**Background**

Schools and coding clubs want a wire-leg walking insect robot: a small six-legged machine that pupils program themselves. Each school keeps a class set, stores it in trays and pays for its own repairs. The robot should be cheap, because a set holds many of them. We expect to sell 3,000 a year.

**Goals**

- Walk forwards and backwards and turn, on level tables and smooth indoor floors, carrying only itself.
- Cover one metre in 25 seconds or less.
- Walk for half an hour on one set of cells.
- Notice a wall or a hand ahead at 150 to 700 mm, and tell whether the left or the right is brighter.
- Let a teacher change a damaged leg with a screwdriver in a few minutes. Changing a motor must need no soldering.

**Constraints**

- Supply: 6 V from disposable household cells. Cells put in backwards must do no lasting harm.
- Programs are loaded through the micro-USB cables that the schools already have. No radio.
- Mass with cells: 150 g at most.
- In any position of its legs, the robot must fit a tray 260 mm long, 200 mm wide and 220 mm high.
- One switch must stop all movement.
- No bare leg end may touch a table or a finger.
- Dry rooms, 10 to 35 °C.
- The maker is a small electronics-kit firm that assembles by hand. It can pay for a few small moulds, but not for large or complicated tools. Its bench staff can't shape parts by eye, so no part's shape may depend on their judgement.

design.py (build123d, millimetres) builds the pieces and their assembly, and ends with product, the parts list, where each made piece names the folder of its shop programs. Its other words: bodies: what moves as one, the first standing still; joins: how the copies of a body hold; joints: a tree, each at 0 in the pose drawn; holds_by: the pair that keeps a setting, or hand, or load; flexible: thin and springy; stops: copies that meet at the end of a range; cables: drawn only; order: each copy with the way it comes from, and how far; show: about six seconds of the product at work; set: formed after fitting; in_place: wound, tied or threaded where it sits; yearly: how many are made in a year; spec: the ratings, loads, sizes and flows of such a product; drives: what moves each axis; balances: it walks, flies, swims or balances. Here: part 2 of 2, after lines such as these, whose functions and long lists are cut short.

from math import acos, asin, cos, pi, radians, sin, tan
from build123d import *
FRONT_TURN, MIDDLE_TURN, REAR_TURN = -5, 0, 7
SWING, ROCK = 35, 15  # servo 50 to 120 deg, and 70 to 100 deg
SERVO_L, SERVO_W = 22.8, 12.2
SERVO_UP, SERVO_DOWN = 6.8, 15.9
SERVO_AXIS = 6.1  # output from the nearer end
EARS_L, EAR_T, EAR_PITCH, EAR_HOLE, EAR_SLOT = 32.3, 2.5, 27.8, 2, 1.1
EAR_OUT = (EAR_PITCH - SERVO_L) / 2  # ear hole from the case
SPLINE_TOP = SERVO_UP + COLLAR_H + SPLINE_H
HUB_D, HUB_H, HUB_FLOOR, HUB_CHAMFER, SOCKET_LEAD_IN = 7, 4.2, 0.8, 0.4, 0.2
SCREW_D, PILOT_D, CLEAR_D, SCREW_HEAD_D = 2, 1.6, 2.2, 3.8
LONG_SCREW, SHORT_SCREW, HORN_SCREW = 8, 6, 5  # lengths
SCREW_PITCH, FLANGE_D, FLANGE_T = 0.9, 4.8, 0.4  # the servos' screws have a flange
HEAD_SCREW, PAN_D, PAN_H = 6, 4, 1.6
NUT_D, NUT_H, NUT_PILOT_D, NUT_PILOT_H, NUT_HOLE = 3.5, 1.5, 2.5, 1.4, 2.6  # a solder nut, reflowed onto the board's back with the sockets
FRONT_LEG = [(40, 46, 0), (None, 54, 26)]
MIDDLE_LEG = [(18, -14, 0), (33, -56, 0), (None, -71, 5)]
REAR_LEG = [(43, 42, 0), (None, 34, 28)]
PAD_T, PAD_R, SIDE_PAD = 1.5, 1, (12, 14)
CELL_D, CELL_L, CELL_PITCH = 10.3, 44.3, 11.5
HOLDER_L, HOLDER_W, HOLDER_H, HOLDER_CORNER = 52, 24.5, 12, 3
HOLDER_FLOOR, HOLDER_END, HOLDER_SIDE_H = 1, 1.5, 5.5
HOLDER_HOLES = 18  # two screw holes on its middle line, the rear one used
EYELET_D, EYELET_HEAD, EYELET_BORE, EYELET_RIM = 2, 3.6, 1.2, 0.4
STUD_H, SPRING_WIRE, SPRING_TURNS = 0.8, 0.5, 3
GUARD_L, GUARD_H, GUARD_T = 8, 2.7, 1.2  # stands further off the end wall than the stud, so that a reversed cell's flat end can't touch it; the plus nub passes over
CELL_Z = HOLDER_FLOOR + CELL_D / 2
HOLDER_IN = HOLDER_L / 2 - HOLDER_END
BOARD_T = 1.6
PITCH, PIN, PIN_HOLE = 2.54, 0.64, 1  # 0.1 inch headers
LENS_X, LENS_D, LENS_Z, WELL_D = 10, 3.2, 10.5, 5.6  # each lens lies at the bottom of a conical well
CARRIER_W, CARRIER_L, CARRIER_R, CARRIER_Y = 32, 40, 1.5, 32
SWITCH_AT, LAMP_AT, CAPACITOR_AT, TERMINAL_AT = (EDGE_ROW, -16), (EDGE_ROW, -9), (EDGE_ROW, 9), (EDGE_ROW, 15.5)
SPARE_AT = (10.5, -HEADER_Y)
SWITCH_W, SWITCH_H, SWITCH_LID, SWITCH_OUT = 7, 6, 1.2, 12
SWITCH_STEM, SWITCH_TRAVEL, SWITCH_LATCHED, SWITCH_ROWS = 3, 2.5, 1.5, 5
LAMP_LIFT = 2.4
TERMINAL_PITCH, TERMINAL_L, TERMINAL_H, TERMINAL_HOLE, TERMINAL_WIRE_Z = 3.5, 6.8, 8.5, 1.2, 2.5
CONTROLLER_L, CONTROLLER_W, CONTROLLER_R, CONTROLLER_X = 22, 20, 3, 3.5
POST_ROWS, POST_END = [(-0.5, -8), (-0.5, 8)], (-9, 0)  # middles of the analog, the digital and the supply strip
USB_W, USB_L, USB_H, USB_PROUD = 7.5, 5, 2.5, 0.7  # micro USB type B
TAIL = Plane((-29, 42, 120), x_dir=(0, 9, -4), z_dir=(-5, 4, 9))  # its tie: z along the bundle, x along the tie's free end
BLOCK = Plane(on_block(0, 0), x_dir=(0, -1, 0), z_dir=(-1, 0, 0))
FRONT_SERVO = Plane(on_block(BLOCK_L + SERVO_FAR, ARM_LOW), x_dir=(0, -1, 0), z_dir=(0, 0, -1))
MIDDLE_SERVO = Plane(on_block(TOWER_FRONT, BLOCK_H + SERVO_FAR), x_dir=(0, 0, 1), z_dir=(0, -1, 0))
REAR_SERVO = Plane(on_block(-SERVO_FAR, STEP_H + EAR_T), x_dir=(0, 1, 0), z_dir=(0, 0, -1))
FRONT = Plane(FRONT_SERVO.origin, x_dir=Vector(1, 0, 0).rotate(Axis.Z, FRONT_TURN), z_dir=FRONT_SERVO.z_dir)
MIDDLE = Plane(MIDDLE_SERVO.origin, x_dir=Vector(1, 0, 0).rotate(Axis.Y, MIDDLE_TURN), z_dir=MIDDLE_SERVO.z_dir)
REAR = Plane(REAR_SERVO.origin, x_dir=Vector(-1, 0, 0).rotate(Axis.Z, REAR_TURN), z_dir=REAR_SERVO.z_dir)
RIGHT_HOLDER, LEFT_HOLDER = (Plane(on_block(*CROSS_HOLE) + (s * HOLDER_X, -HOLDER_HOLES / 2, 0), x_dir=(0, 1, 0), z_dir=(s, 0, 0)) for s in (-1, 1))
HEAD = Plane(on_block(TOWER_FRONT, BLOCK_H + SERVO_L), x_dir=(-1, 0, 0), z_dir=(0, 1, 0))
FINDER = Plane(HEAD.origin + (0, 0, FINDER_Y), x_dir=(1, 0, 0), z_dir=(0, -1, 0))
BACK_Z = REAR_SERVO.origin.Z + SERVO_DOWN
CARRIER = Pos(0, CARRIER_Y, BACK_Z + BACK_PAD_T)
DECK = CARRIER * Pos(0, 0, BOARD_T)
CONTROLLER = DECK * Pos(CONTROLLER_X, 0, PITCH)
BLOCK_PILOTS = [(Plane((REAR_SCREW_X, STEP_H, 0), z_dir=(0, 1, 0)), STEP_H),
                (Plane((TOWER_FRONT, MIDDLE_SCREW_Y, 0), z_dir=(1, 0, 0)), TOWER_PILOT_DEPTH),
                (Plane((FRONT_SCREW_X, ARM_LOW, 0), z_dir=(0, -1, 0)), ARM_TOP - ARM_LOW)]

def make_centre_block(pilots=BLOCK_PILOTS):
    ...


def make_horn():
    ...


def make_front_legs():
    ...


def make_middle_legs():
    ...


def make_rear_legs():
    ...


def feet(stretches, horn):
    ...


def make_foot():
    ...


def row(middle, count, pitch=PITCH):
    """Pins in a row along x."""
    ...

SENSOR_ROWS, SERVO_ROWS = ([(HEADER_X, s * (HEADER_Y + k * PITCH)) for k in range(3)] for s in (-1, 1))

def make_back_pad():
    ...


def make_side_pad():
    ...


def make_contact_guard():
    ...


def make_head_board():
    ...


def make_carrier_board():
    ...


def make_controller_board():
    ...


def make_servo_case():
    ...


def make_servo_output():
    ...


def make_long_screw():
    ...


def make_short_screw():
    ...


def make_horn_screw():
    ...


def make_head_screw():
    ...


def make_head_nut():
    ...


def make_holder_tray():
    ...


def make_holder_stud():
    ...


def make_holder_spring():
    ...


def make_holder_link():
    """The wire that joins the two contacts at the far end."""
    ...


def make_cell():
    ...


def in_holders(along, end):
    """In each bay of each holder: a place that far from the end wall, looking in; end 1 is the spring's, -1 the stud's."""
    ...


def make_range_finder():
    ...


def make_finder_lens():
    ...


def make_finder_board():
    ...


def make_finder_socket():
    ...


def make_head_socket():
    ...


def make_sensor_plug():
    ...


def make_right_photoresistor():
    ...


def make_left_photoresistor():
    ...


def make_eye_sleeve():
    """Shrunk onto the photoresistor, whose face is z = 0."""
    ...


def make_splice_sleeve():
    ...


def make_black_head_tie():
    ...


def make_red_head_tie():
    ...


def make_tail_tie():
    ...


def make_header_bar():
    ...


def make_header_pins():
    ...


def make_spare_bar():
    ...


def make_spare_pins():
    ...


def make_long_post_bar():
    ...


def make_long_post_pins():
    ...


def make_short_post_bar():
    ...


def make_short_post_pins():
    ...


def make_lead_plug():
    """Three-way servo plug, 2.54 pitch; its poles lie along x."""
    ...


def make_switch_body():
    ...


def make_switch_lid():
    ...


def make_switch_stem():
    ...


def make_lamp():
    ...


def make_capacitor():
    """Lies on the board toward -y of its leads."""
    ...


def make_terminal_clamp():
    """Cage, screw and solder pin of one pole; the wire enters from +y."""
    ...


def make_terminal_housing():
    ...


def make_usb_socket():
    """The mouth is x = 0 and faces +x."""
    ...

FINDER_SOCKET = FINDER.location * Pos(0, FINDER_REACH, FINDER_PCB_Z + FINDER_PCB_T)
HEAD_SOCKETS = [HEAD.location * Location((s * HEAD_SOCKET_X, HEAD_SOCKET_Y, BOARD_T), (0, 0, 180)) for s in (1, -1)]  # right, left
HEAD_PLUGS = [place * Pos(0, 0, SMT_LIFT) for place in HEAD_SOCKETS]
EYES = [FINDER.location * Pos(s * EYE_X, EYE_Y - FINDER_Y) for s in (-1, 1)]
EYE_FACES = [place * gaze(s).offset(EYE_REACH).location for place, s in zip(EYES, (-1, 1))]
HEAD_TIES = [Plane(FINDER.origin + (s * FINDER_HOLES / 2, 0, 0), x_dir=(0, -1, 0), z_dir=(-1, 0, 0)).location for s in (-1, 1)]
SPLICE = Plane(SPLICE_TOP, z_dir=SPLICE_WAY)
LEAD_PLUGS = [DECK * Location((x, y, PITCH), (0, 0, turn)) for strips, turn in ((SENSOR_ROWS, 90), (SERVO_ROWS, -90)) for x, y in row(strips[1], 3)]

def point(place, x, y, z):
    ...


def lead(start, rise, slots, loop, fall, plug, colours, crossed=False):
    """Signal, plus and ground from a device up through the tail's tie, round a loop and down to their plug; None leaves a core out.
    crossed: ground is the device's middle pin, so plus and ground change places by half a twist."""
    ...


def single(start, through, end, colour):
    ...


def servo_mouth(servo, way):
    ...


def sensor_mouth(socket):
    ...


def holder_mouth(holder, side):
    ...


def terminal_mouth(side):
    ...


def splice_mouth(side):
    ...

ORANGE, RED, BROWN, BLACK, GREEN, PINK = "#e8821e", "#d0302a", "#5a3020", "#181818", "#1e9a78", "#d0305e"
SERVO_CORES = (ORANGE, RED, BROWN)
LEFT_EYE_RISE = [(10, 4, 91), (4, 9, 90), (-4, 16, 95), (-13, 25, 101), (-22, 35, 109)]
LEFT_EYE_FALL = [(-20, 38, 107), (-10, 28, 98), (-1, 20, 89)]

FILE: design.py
def cables():
    return [
        *lead(sensor_mouth(HEAD_PLUGS[0]), [(-14, 2, 90), (-22, 9, 86), (-31, 19, 85), (-35, 27, 92), (-30, 34, 103)], [(1, 1), (2, 1)],
              [(-40, 49, 136), (-50, 52, 149), (-58, 55, 157), (-59, 56, 165), (-53, 55, 169), (-46, 53, 165), (-39, 50, 154), (-35, 49, 137)],
              [(-25, 36, 104), (-21, 28, 94), (-13, 21, 89), (-6, 18, 85)], LEAD_PLUGS[0], (GREEN, RED, BLACK)),
        # range finder: its pins are output, ground, plus
        *lead(sensor_mouth(FINDER_SOCKET), [(-2, -10, 132), (-10, -8, 137), (-18, -4, 134), (-24, 0, 126), (-32, 5, 116), (-36, 14, 109), (-33, 23, 103), (-27, 32, 107)], [(-2, 1), (-1, 1)],
              [(-39, 43, 130), (-49, 44, 137), (-54, 45, 145), (-51, 46, 153), (-44, 45, 154), (-39, 44, 146), (-37, 44, 134)],
              [(-22, 33, 106), (-13, 25, 97), (-4, 19, 88)], LEAD_PLUGS[1], (ORANGE, RED, BLACK), crossed=True),
        *lead(sensor_mouth(HEAD_PLUGS[1]), LEFT_EYE_RISE, [(0, 1), (3, 0)],
              [(-39, 50, 131), (-49, 55, 141), (-55, 58, 151), (-57, 60, 162), (-52, 59, 167), (-43, 57, 165), (-36, 54, 156), (-34, 52, 139)],
              LEFT_EYE_FALL, LEAD_PLUGS[2], (GREEN, None, None)),
        *lead(sensor_mouth(HEAD_PLUGS[1]), LEFT_EYE_RISE, [(0, 1), (3, 0)],
              [(-38, 47, 139), (-44, 50, 156), (-49, 52, 168), (-50, 53, 176), (-44, 52, 179), (-39, 51, 174), (-38, 49, 163), (-37, 49, 146)],
              LEFT_EYE_FALL, LEAD_PLUGS[2], (None, RED, BLACK)),
        # front servo: over the middle horn and left of the neck
        *lead(servo_mouth(FRONT_SERVO, (0, 0, -1)), [(1, -31, 64), (3, -25, 73), (7, -14, 79), (9, -4, 81), (8, 8, 85), (4, 17, 97), (-6, 24, 106), (-15, 29, 107), (-22, 35, 111)], [(-2, -1), (-1, -1)],
              [(-30, 42, 133), (-27, 41, 144), (-27, 42, 154), (-32, 44, 159), (-38, 45, 157), (-40, 44, 148), (-35, 45, 135)],
              [(-21, 38, 109), (-13, 41, 97), (-6, 45, 87)], LEAD_PLUGS[3], SERVO_CORES),
        # rear servo: out under the carrier's right edge
        *lead(servo_mouth(REAR_SERVO, (1, 0, 0)), [(-5, 42, 55), (-13, 42, 53), (-23, 41, 52), (-30, 38, 62), (-33, 37, 80), (-33, 37, 95), (-28, 37, 108)], [(-3, 0), (0, -1)],
              [(-37, 42, 134), (-44, 41, 148), (-45, 44, 157), (-42, 52, 157), (-39, 54, 148), (-35, 50, 135)],
              [(-20, 38, 108), (-10, 42, 97), (-3, 46, 87)], LEAD_PLUGS[4], SERVO_CORES),
        # middle servo
        *lead(servo_mouth(MIDDLE_SERVO, (1, 0, 0)), [(-1, 11, 84), (-4, 15, 93), (-11, 24, 102), (-20, 35, 109)], [(1, -1), (2, -1)],
              [(-34, 44, 135), (-37, 41, 145), (-35, 46, 152), (-31, 52, 149), (-30, 52, 140), (-30, 49, 131)],
              [(-19, 40, 108), (-7, 44, 97), (0, 46, 87)], LEAD_PLUGS[5], SERVO_CORES),
        # battery minus and plus: twisted into a loop behind the terminal
        single(holder_mouth(RIGHT_HOLDER, -1), [(-16, 25, 52), (-18, 35, 55), (-20, 50, 57), (-24, 61, 62), (-25, 72, 70), (-22, 81, 75), (-25, 89, 81), (-31, 90, 80), (-34, 85, 74), (-27, 76, 68), (-21, 67, 65), (-14, 60, 63)],
               terminal_mouth(1), BLACK),
        single(holder_mouth(LEFT_HOLDER, 1), [(13, 28, 49), (9, 45, 50), (-6, 54, 54), (-20, 60, 60), (-27, 71, 67), (-34, 80, 72), (-36, 87, 77), (-29, 90, 80), (-23, 84, 76), (-25, 75, 70), (-23, 66, 66), (-17, 58, 63)],
               terminal_mouth(-1), PINK),
        # the series link, soldered inside its sleeve
        single(holder_mouth(RIGHT_HOLDER, 1), [(-12, 26, 37), (-9, 38, 38), (-4, 46, 42), (-5, 48, 48), (-9, 45, 51)], splice_mouth(-1), PINK),
        single(holder_mouth(LEFT_HOLDER, -1), [(13, 28, 40), (8, 42, 46), (0, 48, 52), (-8, 47, 53)], splice_mouth(1), BLACK),
    ]


if __name__ == "__main__":
    case, output, horn, foot = make_servo_case(), make_servo_output(), make_horn(), make_foot()
    long_screw, short_screw, horn_screw = make_long_screw(), make_short_screw(), make_horn_screw()
    tray, stud, spring, link, cell, side_pad = make_holder_tray(), make_holder_stud(), make_holder_spring(), make_holder_link(), make_cell(), make_side_pad()
    head_socket, sensor_plug, lead_plug, lens = make_head_socket(), make_sensor_plug(), make_lead_plug(), make_finder_lens()
    bar, pins, post_bar, post_pins, clamp = make_header_bar(), make_header_pins(), make_long_post_bar(), make_long_post_pins(), make_terminal_clamp()
    eye_sleeve, guard = make_eye_sleeve(), make_contact_guard()
    pairs, holders = [p.location for p in (FRONT, MIDDLE, REAR)], [RIGHT_HOLDER.location, LEFT_HOLDER.location]
    pad_middle = FRONT_SERVO.origin + (0, SIDE_PAD[0] / 2 - SERVO_AXIS, SERVO_DOWN - SIDE_PAD[1] / 2 - 0.4)
    assembly = Compound(children=[
        BLOCK.location * make_centre_block(),  # Centre block-1
        *[servo.location * case for servo in (FRONT_SERVO, MIDDLE_SERVO, REAR_SERVO)],  # Servo case
        *[pair * output for pair in pairs],  # Servo output
        *[BLOCK.location * BLOCK_PILOTS[k][0].offset(EAR_T).location * long_screw for k in (2, 1, 0)],  # Servo screw
        *[pair * horn for pair in pairs],  # Horn
        *[pair * Pos(0, 0, SPLINE_TOP + HUB_FLOOR) * horn_screw for pair in pairs],  # Horn screw
        FRONT.location * make_front_legs(),  # Front legs-1
        MIDDLE.location * make_middle_legs(),  # Middle legs-1
        REAR.location * make_rear_legs(),  # Rear legs-1
        *[place * foot for place in feet(FRONT_LEG, FRONT) + feet(MIDDLE_LEG, MIDDLE) + feet(REAR_LEG, REAR)],  # Foot
        *[Plane(pad_middle, x_dir=(0, 1, 0), z_dir=(s, 0, 0)).offset(SERVO_W / 2).location * side_pad for s in (-1, 1)],  # Side pad
        *[holder * tray for holder in holders],  # Holder tray
        *[place * spring for place in in_holders(0, 1)],  # Holder spring
        *[place * stud for place in in_holders(0, -1)],  # Holder stud
        *[holder * Location((SPRING_WIRE / 2 - HOLDER_IN, (EYELET_HEAD - CELL_PITCH) / 2, CELL_Z), (-90, 0, 0)) * link for holder in holders],  # Holder link
        *[holder * Location((s * (HOLDER_IN - GUARD_T / 2), s * CELL_PITCH / 2, HOLDER_FLOOR + GUARD_H / 2), (0, 90, 0)) * guard for holder in holders for s in (-1, 1)],  # Contact guard
        *[holder * Pos(HOLDER_HOLES / 2, 0, HOLDER_FLOOR) * short_screw for holder in holders],  # Holder screw
        *[place * cell for place in in_holders(2 * HOLDER_IN - STUD_H - CELL_L, 1)],  # Cell
        HEAD.location * make_head_board(),  # Head board-1
        MIDDLE_SERVO.location * Pos(SERVO_AXIS + EAR_OUT, 0, EAR_T) * make_head_screw(),  # Head screw-1
        HEAD.location * Pos(0, EAR_OUT, BOARD_T) * make_head_nut(),  # Head nut-1
        *[place * head_socket for place in HEAD_SOCKETS],  # Head socket
        EYES[0] * make_right_photoresistor(),  # Right photoresistor-1
        EYES[1] * make_left_photoresistor(),  # Left photoresistor-1
        *[place * eye_sleeve for place in EYE_FACES],  # Eye sleeve
        FINDER.location * make_range_finder(),  # Range finder-1
        *[FINDER.location * Pos(s * LENS_X, 0, LENS_Z) * lens for s in (-1, 1)],  # Finder lens
        FINDER.location * make_finder_board(),  # Finder board-1
        FINDER_SOCKET * make_finder_socket(),  # Finder socket-1
        HEAD_TIES[0] * make_red_head_tie(),  # Red head tie-1
        HEAD_TIES[1] * make_black_head_tie(),  # Black head tie-1
        *[place * sensor_plug for place in (*HEAD_PLUGS, FINDER_SOCKET)],  # Sensor plug
        Pos(0, CARRIER_Y, BACK_Z) * make_back_pad(),  # Back pad-1
        CARRIER * make_carrier_board(),  # Carrier board-1
        DECK * Pos(*SENSOR_ROWS[0]) * bar,  # Analog bar-1
        DECK * Pos(*SERVO_ROWS[0]) * bar,  # Digital bar-1
        *[DECK * Pos(*strips[1]) * bar for strips in (SENSOR_ROWS, SERVO_ROWS)],  # Supply bar
        *[DECK * Pos(*strips[2]) * bar for strips in (SENSOR_ROWS, SERVO_ROWS)],  # Ground bar
        *[DECK * Pos(*strip) * pins for strip in SENSOR_ROWS + SERVO_ROWS],  # Header pins
        DECK * Pos(*SPARE_AT) * make_spare_bar(),  # Spare bar-1
        DECK * Pos(*SPARE_AT) * make_spare_pins(),  # Spare pins-1
        *[CONTROLLER * Pos(*at, -PITCH) * post_bar for at in POST_ROWS],  # Long post bar
        *[CONTROLLER * Pos(*at, -PITCH) * post_pins for at in POST_ROWS],  # Long post pins
        CONTROLLER * Location((*POST_END, -PITCH), (0, 0, 90)) * make_short_post_bar(),  # Short post bar-1
        CONTROLLER * Location((*POST_END, -PITCH), (0, 0, 90)) * make_short_post_pins(),  # Short post pins-1
        DECK * Pos(*SWITCH_AT) * make_switch_body(),  # Switch body-1
        DECK * Pos(*SWITCH_AT) * make_switch_lid(),  # Switch lid-1
        DECK * Pos(*SWITCH_AT) * make_switch_stem(),  # Switch stem-1
        DECK * Pos(*LAMP_AT, LAMP_LIFT) * make_lamp(),  # Lamp-1
        DECK * Pos(*CAPACITOR_AT) * make_capacitor(),  # Capacitor-1
        DECK * Pos(*TERMINAL_AT) * make_terminal_housing(),  # Terminal housing-1
        *[DECK * Pos(*at) * clamp for at in row(TERMINAL_AT, 2, TERMINAL_PITCH)],  # Terminal clamp
        CONTROLLER * make_controller_board(),  # Controller board-1
        CONTROLLER * Pos(CONTROLLER_L / 2 + USB_PROUD, 0, BOARD_T) * make_usb_socket(),  # USB socket-1
        *[place * lead_plug for place in LEAD_PLUGS],  # Lead plug
        SPLICE.location * make_splice_sleeve(),  # Splice sleeve-1
        TAIL.location * make_tail_tie(),  # Tail tie-1
    ])


def copies(name, *numbers):
    return [f"{name}-{n}" for n in numbers]


def put(names, way, travel=30):
    return {"put": names, "from": list(way), "travel": travel}


def unit(name, material, finish, grams, **more):
    return {"bought": name, "material": material, "finish": finish, "grams": grams, **more}


SERVO = "hobby servo SG90, 9 g, plastic gears and spline, 4.8 to 6 V, 0.7 A and 0.15 N m stalled"
HOLDER = "battery holder 2 x AAA with cell clips, 52 x 24.5 x 12, leads, 3 V"
RANGE_FINDER = "infrared distance sensor GP2Y0A21, 100 to 800 mm, 5 V 30 mA"
HEADER, SPARE = (f"pin header 1x{n}, 2.54 mm pitch, straight, 3 A" for n in (3, 2))
LONG_POST, SHORT_POST = (f"pin header 1x{n}, 5.08 mm pitch, straight, 3 A" for n in (4, 2))
SWITCH = "PCB latching push switch 7 x 7 with white lid, 30 V 0.1 A"
TERMINAL = "terminal block, 2 poles, pcb 3.5 mm, 1 mm2, 6 A"
TIE = "cable tie 2 x 80 with its tail left on, nylon, 55 N"
PAIRS = [("front", 1, FRONT), ("middle", 2, MIDDLE), ("rear", 3, REAR)]
ABOVE, AHEAD, BEHIND = (0, 0, 1), (0, -1, 0), (0, 1, 0)
PHOTORESISTORS = ["Right photoresistor-1", "Left photoresistor-1"]
STRIP_BARS = ["Analog bar-1", "Supply bar-1", "Ground bar-1", "Digital bar-1", "Supply bar-2", "Ground bar-2"]
POST_STRIPS = [["Long post bar-1", "Long post pins-1"], ["Long post bar-2", "Long post pins-2"], ["Short post bar-1", "Short post pins-1"]]


def leg_steps(name, n, horn):
    stretches = {"front": FRONT_LEG, "middle": MIDDLE_LEG, "rear": REAR_LEG}[name]
    return [{"group": f"{name} pair", "steps": [
        {"put": [f"Horn-{n}"]},
        {"put": [f"{name.title()} legs-1"], "path": [list(horn.y_dir * -8), list(horn.z_dir * 20)]},  # sideways into the slots; then the apex is folded down
        *[put([f"Foot-{2 * n - 1 + k}"], Plane(place).z_dir, 12) for k, place in enumerate(feet(stretches, horn))]]},
        put([f"@{name} pair"], horn.z_dir, 40),
        put([f"Horn screw-{n}"], horn.z_dir, 10)]


def holder_steps(n, holder):
    return [put([f"Side pad-{n}"], holder.z_dir, 10),
            put([f"Holder tray-{n}", f"Holder link-{n}", *copies("Holder spring", 2 * n - 1, 2 * n), *copies("Holder stud", 2 * n - 1, 2 * n)], holder.z_dir),
            put([f"Holder screw-{n}"], holder.z_dir, 20),
            # down in front of the stud, then back against the end wall
            *[{"put": [f"Contact guard-{2 * n - 1 + k}"], "path": [list(holder.x_dir * way), list(holder.z_dir * 20)]} for k, way in ((0, 3), (1, -3))]]


product = {
    "name": "Wire-leg walking robot",
    "yearly": 3000,
    "pieces": {
        "Centre block": {"folder": "centre_block", "material": "ABS", "finish": "white plastic"},
        "Horn": {"folder": "horn", "material": "PA6", "finish": "white plastic"},
        # Half-hard wire, proof stress 750 MPa or more; it sees 120 standing and 400 walking.
        "Front legs": {"folder": "front_legs", "material": "stainless steel 304", "finish": "stainless steel", "flexible": True, "set": True},
        "Middle legs": {"folder": "middle_legs", "material": "stainless steel 304", "finish": "stainless steel", "flexible": True, "set": True},
        "Rear legs": {"folder": "rear_legs", "material": "stainless steel 304", "finish": "stainless steel", "flexible": True, "set": True},
        "Foot": {"folder": "foot", "material": "rubber NR", "finish": "black rubber"},
        # double-sided foam tape
        "Back pad": {"folder": "back_pad", "material": "foam", "finish": "#d8d8dc plastic"},
        "Side pad": {"folder": "side_pad", "material": "foam", "finish": "#d8d8dc plastic"},
        # the black is solder mask
        "Head board": {"folder": "head_board", "material": "FR4", "finish": "black plastic"},
        "Carrier board": {"folder": "carrier_board", "material": "FR4", "finish": "black plastic"},
        "Controller board": {"folder": "controller_board", "material": "FR4", "finish": "black plastic"},
        "Contact guard": {"folder": "contact_guard", "material": "FR4", "finish": "black plastic"},
        "Servo case": unit(SERVO, "PC", "#1a1f9c plastic", 8.3),
        "Servo output": unit(SERVO, "acetal (POM)", "white plastic", 0.4),
        "Servo screw": unit(f"flanged pan-head tapping screw 2 x {LONG_SCREW}, cross recess", "cold-heading steel C10C", "blackened steel", 0.28,
                            threads=[{"male": True, "d": SCREW_D, "pitch": -SCREW_PITCH, "from": [0, 0, 0], "to": [0, 0, -LONG_SCREW]}]),
        "Horn screw": {"bought": f"TAPPING 2x{HORN_SCREW}", "finish": "blackened steel"},
        "Holder screw": {"bought": f"TAPPING 2x{SHORT_SCREW}", "finish": "blackened steel"},
        "Head screw": {"bought": f"ISO7045 M2x{HEAD_SCREW}", "finish": "blackened steel"},  # with a nylon locking patch
        "Head nut": unit("surface-mount solder nut M2, 3.5 across, 1.5 high, with pilot", "brass C360", "tin", 0.11,
                         threads=[{"male": False, "d": SCREW_D, "pitch": 0.4, "from": [0, 0, -NUT_PILOT_H], "to": [0, 0, NUT_H]}]),
        "Holder tray": unit(HOLDER, "ABS", "black plastic", 4),
        "Holder spring": unit(HOLDER, "spring steel", "nickel", 0.25, flexible=True),  # drawn as the cell squeezes it
        "Holder stud": unit(HOLDER, "brass C260", "nickel", 0.1),
        "Holder link": unit(HOLDER, "spring steel", "nickel", 0.01),
        "Cell": {"bought": "CELL AAA", "finish": "#48484a paint", "grams": 11.5},
        "Range finder": unit(RANGE_FINDER, "ABS", "black plastic", 2.9),
        "Finder lens": unit(RANGE_FINDER, "acrylic", "#201418 plastic", 0.05),
        "Finder board": unit(RANGE_FINDER, "phenolic laminate", "#b8a030 plastic", 0.3),
        "Finder socket": unit(RANGE_FINDER, "PA6", "white plastic", 0.2),
        "Head socket": unit("JST PH socket S3B-PH-SM4-TB, 3 poles, side entry, surface mount, 2 A", "PA6", "white plastic", 0.25),
        "Sensor plug": unit("JST PH plug, 3 poles, crimped on a sensor lead, 2 A", "PA6", "white plastic", 0.15),
        "Lead plug": unit("servo plug, 3 poles, 2.54 mm, crimped on its lead, 3 A", "PA6", "black plastic", 0.4),
        "Right photoresistor": unit("photoresistor GL5528, 5 mm, 10 kilohm at 10 lux, leads bent to the right", "ceramic, tinned copper leads", "tin", 0.2),
        "Left photoresistor": unit("photoresistor GL5528, 5 mm, 10 kilohm at 10 lux, leads bent to the left", "ceramic, tinned copper leads", "tin", 0.2),
        "Eye sleeve": unit("heat-shrink tube 6 mm, 20 long", "polyolefin", "#303032 rubber", 0.15, flexible=True),
        "Splice sleeve": unit("heat-shrink tube 6 mm, 20 long, over the soldered series splice", "polyolefin", "#202022 rubber", 0.15, flexible=True),
        "Red head tie": unit(TIE, "PA6", "#d8301e plastic", 0.3, flexible=True),
        "Black head tie": unit(TIE, "PA6", "black plastic", 0.3, flexible=True),
        "Tail tie": unit(TIE, "PA6", "#d8301e plastic", 0.3, flexible=True),
        "Analog bar": unit(HEADER, "PBT-GF30", "#1e64c8 plastic", 0.06),
        "Digital bar": unit(HEADER, "PBT-GF30", "#2e9a48 plastic", 0.06),
        "Supply bar": unit(HEADER, "PBT-GF30", "#d0302a plastic", 0.06),
        "Ground bar": unit(HEADER, "PBT-GF30", "black plastic", 0.06),
        "Header pins": unit(HEADER, "brass C260", "gold", 0.12),
        "Spare bar": unit(SPARE, "PBT-GF30", "#1e64c8 plastic", 0.04),
        "Spare pins": unit(SPARE, "brass C260", "gold", 0.08),
        "Long post bar": unit(LONG_POST, "PBT-GF30", "black plastic", 0.14),
        "Long post pins": unit(LONG_POST, "brass C260", "gold", 0.11),
        "Short post bar": unit(SHORT_POST, "PBT-GF30", "black plastic", 0.06),
        "Short post pins": unit(SHORT_POST, "brass C260", "gold", 0.05),
        "Switch body": unit(SWITCH, "PA6", "black plastic", 0.55),
        "Switch lid": unit(SWITCH, "PA6", "white plastic", 0.06),
        "Switch stem": unit(SWITCH, "acetal (POM)", "white plastic", 0.08),
        "Lamp": {"bought": "LED 5", "finish": "#b01812 plastic", "grams": 0.3},
        "Capacitor": unit("electrolytic capacitor 220 uF 10 V, 5 x 11", "aluminium", "#202024 plastic", 0.45),
        "Terminal housing": unit(TERMINAL, "PA6", "#4fa85c plastic", 0.35),
        "Terminal clamp": unit(TERMINAL, "brass C260", "tin", 0.3),
        "USB socket": unit("micro USB type B socket, surface mount", "stainless steel 304", "nickel", 0.25),
    },
    "bodies": {
        "body": ["Centre block-1"],
        **{f"{name} legs": [f"Servo output-{n}", f"Horn-{n}", f"Horn screw-{n}", f"{name.title()} legs-1", *copies("Foot", 2 * n - 1, 2 * n)] for name, n, _ in PAIRS},
        "button": ["Switch stem-1"],
    },

    "joins": [
        *[[f"{name.title()} legs-1", f"Horn-{n}", "crimp"] for name, n, _ in PAIRS],  # the folded apex pinches the arm and draws the wire tight between the slots' floors and the hub
        *[[f"Foot-{2 * n - k}", f"{name.title()} legs-1", "press"] for name, n, _ in PAIRS for k in (0, 1)],
        *[[f"Side pad-{n}", other, "glue"] for n in (1, 2) for other in ("Servo case-1", f"Holder tray-{n}")],  # the tape's own adhesive
        *[[f"Cell-{n}", f"Holder tray-{(n + 1) // 2}", "snap"] for n in range(1, 5)],
        *[[f"Contact guard-{n}", f"Holder tray-{(n + 1) // 2}", "glue"] for n in range(1, 5)],
        *[["Back pad-1", other, "glue"] for other in ("Servo case-3", "Carrier board-1")],
        *[[part, "Head board-1", "solder"] for part in ["Head nut-1", *copies("Head socket", 1, 2), *PHOTORESISTORS]],
        *[[f"Eye sleeve-{n}", eye, "press"] for n, eye in enumerate(PHOTORESISTORS, 1)],  # shrunk on with heat
        *[[tie, other, "tie"] for tie in ("Red head tie-1", "Black head tie-1") for other in ("Range finder-1", "Head board-1")],
        *[[f"Sensor plug-{n}", socket, "press"] for n, socket in enumerate(["Head socket-1", "Head socket-2", "Finder socket-1"], 1)],
        *[[part, "Carrier board-1", "solder"] for part in [*copies("Header pins", *range(1, 7)), "Spare pins-1", "Switch body-1", "Lamp-1", "Capacitor-1", *copies("Terminal clamp", 1, 2)]],
        *[[pins, board, "solder"] for _, pins in POST_STRIPS for board in ("Carrier board-1", "Controller board-1")],
        *[[*strip, "press"] for strip in POST_STRIPS],
        ["USB socket-1", "Controller board-1", "solder"],
        *[[bar, f"Header pins-{n}", "press"] for n, bar in enumerate(STRIP_BARS, 1)],
        ["Spare bar-1", "Spare pins-1", "press"],
        *[[f"Lead plug-{n + k}", f"Header pins-{n + j}", "press"] for n in (1, 4) for k in range(3) for j in range(3)],
    ],
    "joints": [
        {"name": "front swing", "type": "hinge", "on": "body", "moves": "front legs", "at": list(FRONT.offset(SPLINE_TOP).origin), "axis": [0, 0, 1], "range": [-SWING - FRONT_TURN, SWING - FRONT_TURN]},
        {"name": "middle rock", "type": "hinge", "on": "body", "moves": "middle legs", "at": list(MIDDLE.offset(SPLINE_TOP).origin), "axis": [0, 1, 0], "range": [-ROCK - MIDDLE_TURN, ROCK - MIDDLE_TURN]},
        {"name": "rear swing", "type": "hinge", "on": "body", "moves": "rear legs", "at": list(REAR.offset(SPLINE_TOP).origin), "axis": [0, 0, 1], "range": [-SWING - REAR_TURN, SWING - REAR_TURN]},
        {"name": "power button", "type": "slide", "on": "body", "moves": "button", "at": list(point(DECK, *SWITCH_AT, SWITCH_H)), "axis": [0, 0, -1], "range": [0, SWITCH_TRAVEL], "holds_by": ["Switch body-1", "Switch stem-1"]},  # by the switch's own spring and latch
    ],
    "stops": [{"joint": "power button", "at": 0, "between": ["Switch stem-1", "Switch lid-1"]},
              {"joint": "power button", "at": SWITCH_TRAVEL, "between": ["Switch stem-1", "Switch body-1"]}],
    # The legs ask 0.03 N m steadily and 0.07 at most at 1.2 s a cycle, which makes about 70 mm; at the servos' full speed the robot hops.
    # Its middle feet stand ahead of its weight, so it nods back 4 to 5 deg onto both rear feet in the first part of each stroke, and walks on.
    "drives": [{"joint": joint, "by": [f"Servo case-{n}", f"Servo output-{n}"], "rated": 0.05, "peak": 0.15, "speed": 500, "brake": False}
               for n, joint in enumerate(["front swing", "middle rock", "rear swing"], 1)],
    "balances": True,  # as a walker, whose rock lifts its feet. It has no tilt sensor or balance control, and stands on six feet without power.
    # Battery rail: four AAA cells in series, 6 V, about 0.5 A walking and 2.2 A stalled; right holder's plus to left holder's minus at the splice, the other two leads to the terminal.
    # A resettable fuse (holds 1.1 A) lies behind the terminal, with a diode that trips it if the cells are reversed
    # Switched rail: 6 V through the carrier's 6 A MOSFET, whose gate the push switch works; it is the stop, and cuts the servos and the logic rail.
    # Logic rail: 5 V from the carrier's 0.5 A regulator; 60 mA in use and 330 mA in the range finder's pulses. A step-up converter, which works from 2 V, keeps 5.6 V in front of it.
    # Spent cells (4.4 V behind 1.4 ohm) still leave the converter 2.8 V with all three servos stalled. USB feeds this rail through a diode while the program is loaded, and can't feed the servos.
    # USB data: a TVS array behind the socket clamps both lines, ahead of their 22 ohm resistors
    # Front servo: D3, rear servo: D4, middle servo: D5; each 0.7 A stalled, by its own three-core lead from the rear header; driver and potentiometer are inside it.
    "cables": cables(),
    "order": [
        {"put": ["Centre block-1"]},
        put(["Servo case-3", "Servo output-3"], ABOVE), put(["Servo screw-3"], ABOVE),
        put(["Servo case-2", "Servo output-2"], ABOVE), put(["Servo screw-2"], AHEAD),
        put(["Servo case-1", "Servo output-1"], AHEAD), put(["Servo screw-1"], (0, 0, -1)),
        *holder_steps(1, RIGHT_HOLDER), *holder_steps(2, LEFT_HOLDER),
        {"group": "head", "steps": [
            {"put": ["Head board-1"]},
            put(["Head nut-1", *copies("Head socket", 1, 2)], BEHIND, 10),
            *[step for n, (eye, face) in enumerate(zip(PHOTORESISTORS, EYE_FACES), 1) for step in (
                {"group": f"eye {n}", "steps": [{"put": [eye]}, put([f"Eye sleeve-{n}"], -Plane(face).z_dir)]},
                put([f"@eye {n}"], AHEAD, 10))],
            put(["Range finder-1", "Finder board-1", "Finder socket-1", *copies("Finder lens", 1, 2)], AHEAD),
            {"put": ["Red head tie-1", "Black head tie-1"], "in_place": "tied"}]},
        put(["@head"], ABOVE), put(["Head screw-1"], AHEAD),  # the stem stands on the servo's case and lies against its ear
        {"group": "electronics", "steps": [
            {"put": ["Carrier board-1"]},
            *[put([bar, f"Header pins-{n}"], ABOVE, 15) for n, bar in enumerate(STRIP_BARS, 1)],
            put(["Spare bar-1", "Spare pins-1"], ABOVE, 15),
            *[put(strip, ABOVE, 15) for strip in POST_STRIPS],
            put(["Switch body-1", "Switch lid-1", "Switch stem-1"], ABOVE, 15),
            put(["Lamp-1", "Capacitor-1"], ABOVE, 15),
            put(["Terminal housing-1", *copies("Terminal clamp", 1, 2)], ABOVE, 15),
            {"group": "controller", "steps": [{"put": ["Controller board-1"]}, put(["USB socket-1"], ABOVE, 10)]},
            put(["@controller"], ABOVE, 15),  # the carrier has been tested by now; the controller holds the three strips upright while both ends are soldered
            *[put([f"Lead plug-{n}"], ABOVE, 15) for n in range(1, 7)],  # plugs and terminal screws go home while the carrier lies on the bench, not on its pad
            put(["Back pad-1"], (0, 0, -1), 10)]},
        put(["@electronics"], ABOVE),
        put(copies("Sensor plug", 1, 2), (0, 0, -1), 8), put(["Sensor plug-3"], ABOVE, 10),
        put(["Splice sleeve-1"], SPLICE.z_dir, 6),  # shrunk over the two leads' soldered ends, which are drawn side by side
        {"put": ["Tail tie-1"], "in_place": "tied"},
        *[put(copies("Cell", 2 * n - 1, 2 * n), holder.z_dir, HOLDER_H) for n, holder in enumerate((RIGHT_HOLDER, LEFT_HOLDER), 1)],  # when no bare lead is left
        # Switched on with the program's set-up pose, the servos hold 85 deg while the legs go on, square to the body
        *[step for k in (1, 0, 2) for step in leg_steps(*PAIRS[k])],
    ],
    # Switched on, it walks: rock, swing both pairs, rock back, swing back
    "show": [{"move": {"power button": SWITCH_LATCHED}, "seconds": 0.4},
             *[step for _ in range(2) for s in (1, -1) for step in (
                 {"move": {"middle rock": s * ROCK - MIDDLE_TURN}, "seconds": 0.5},
                 {"move": {"front swing": -s * SWING - FRONT_TURN, "rear swing": -s * SWING - REAR_TURN}, "seconds": 0.8})],
             {"move": {"front swing": 0, "middle rock": 0, "rear swing": 0}, "seconds": 0.6}],
    "spec": {"grams": 130, "volts": 6},
}
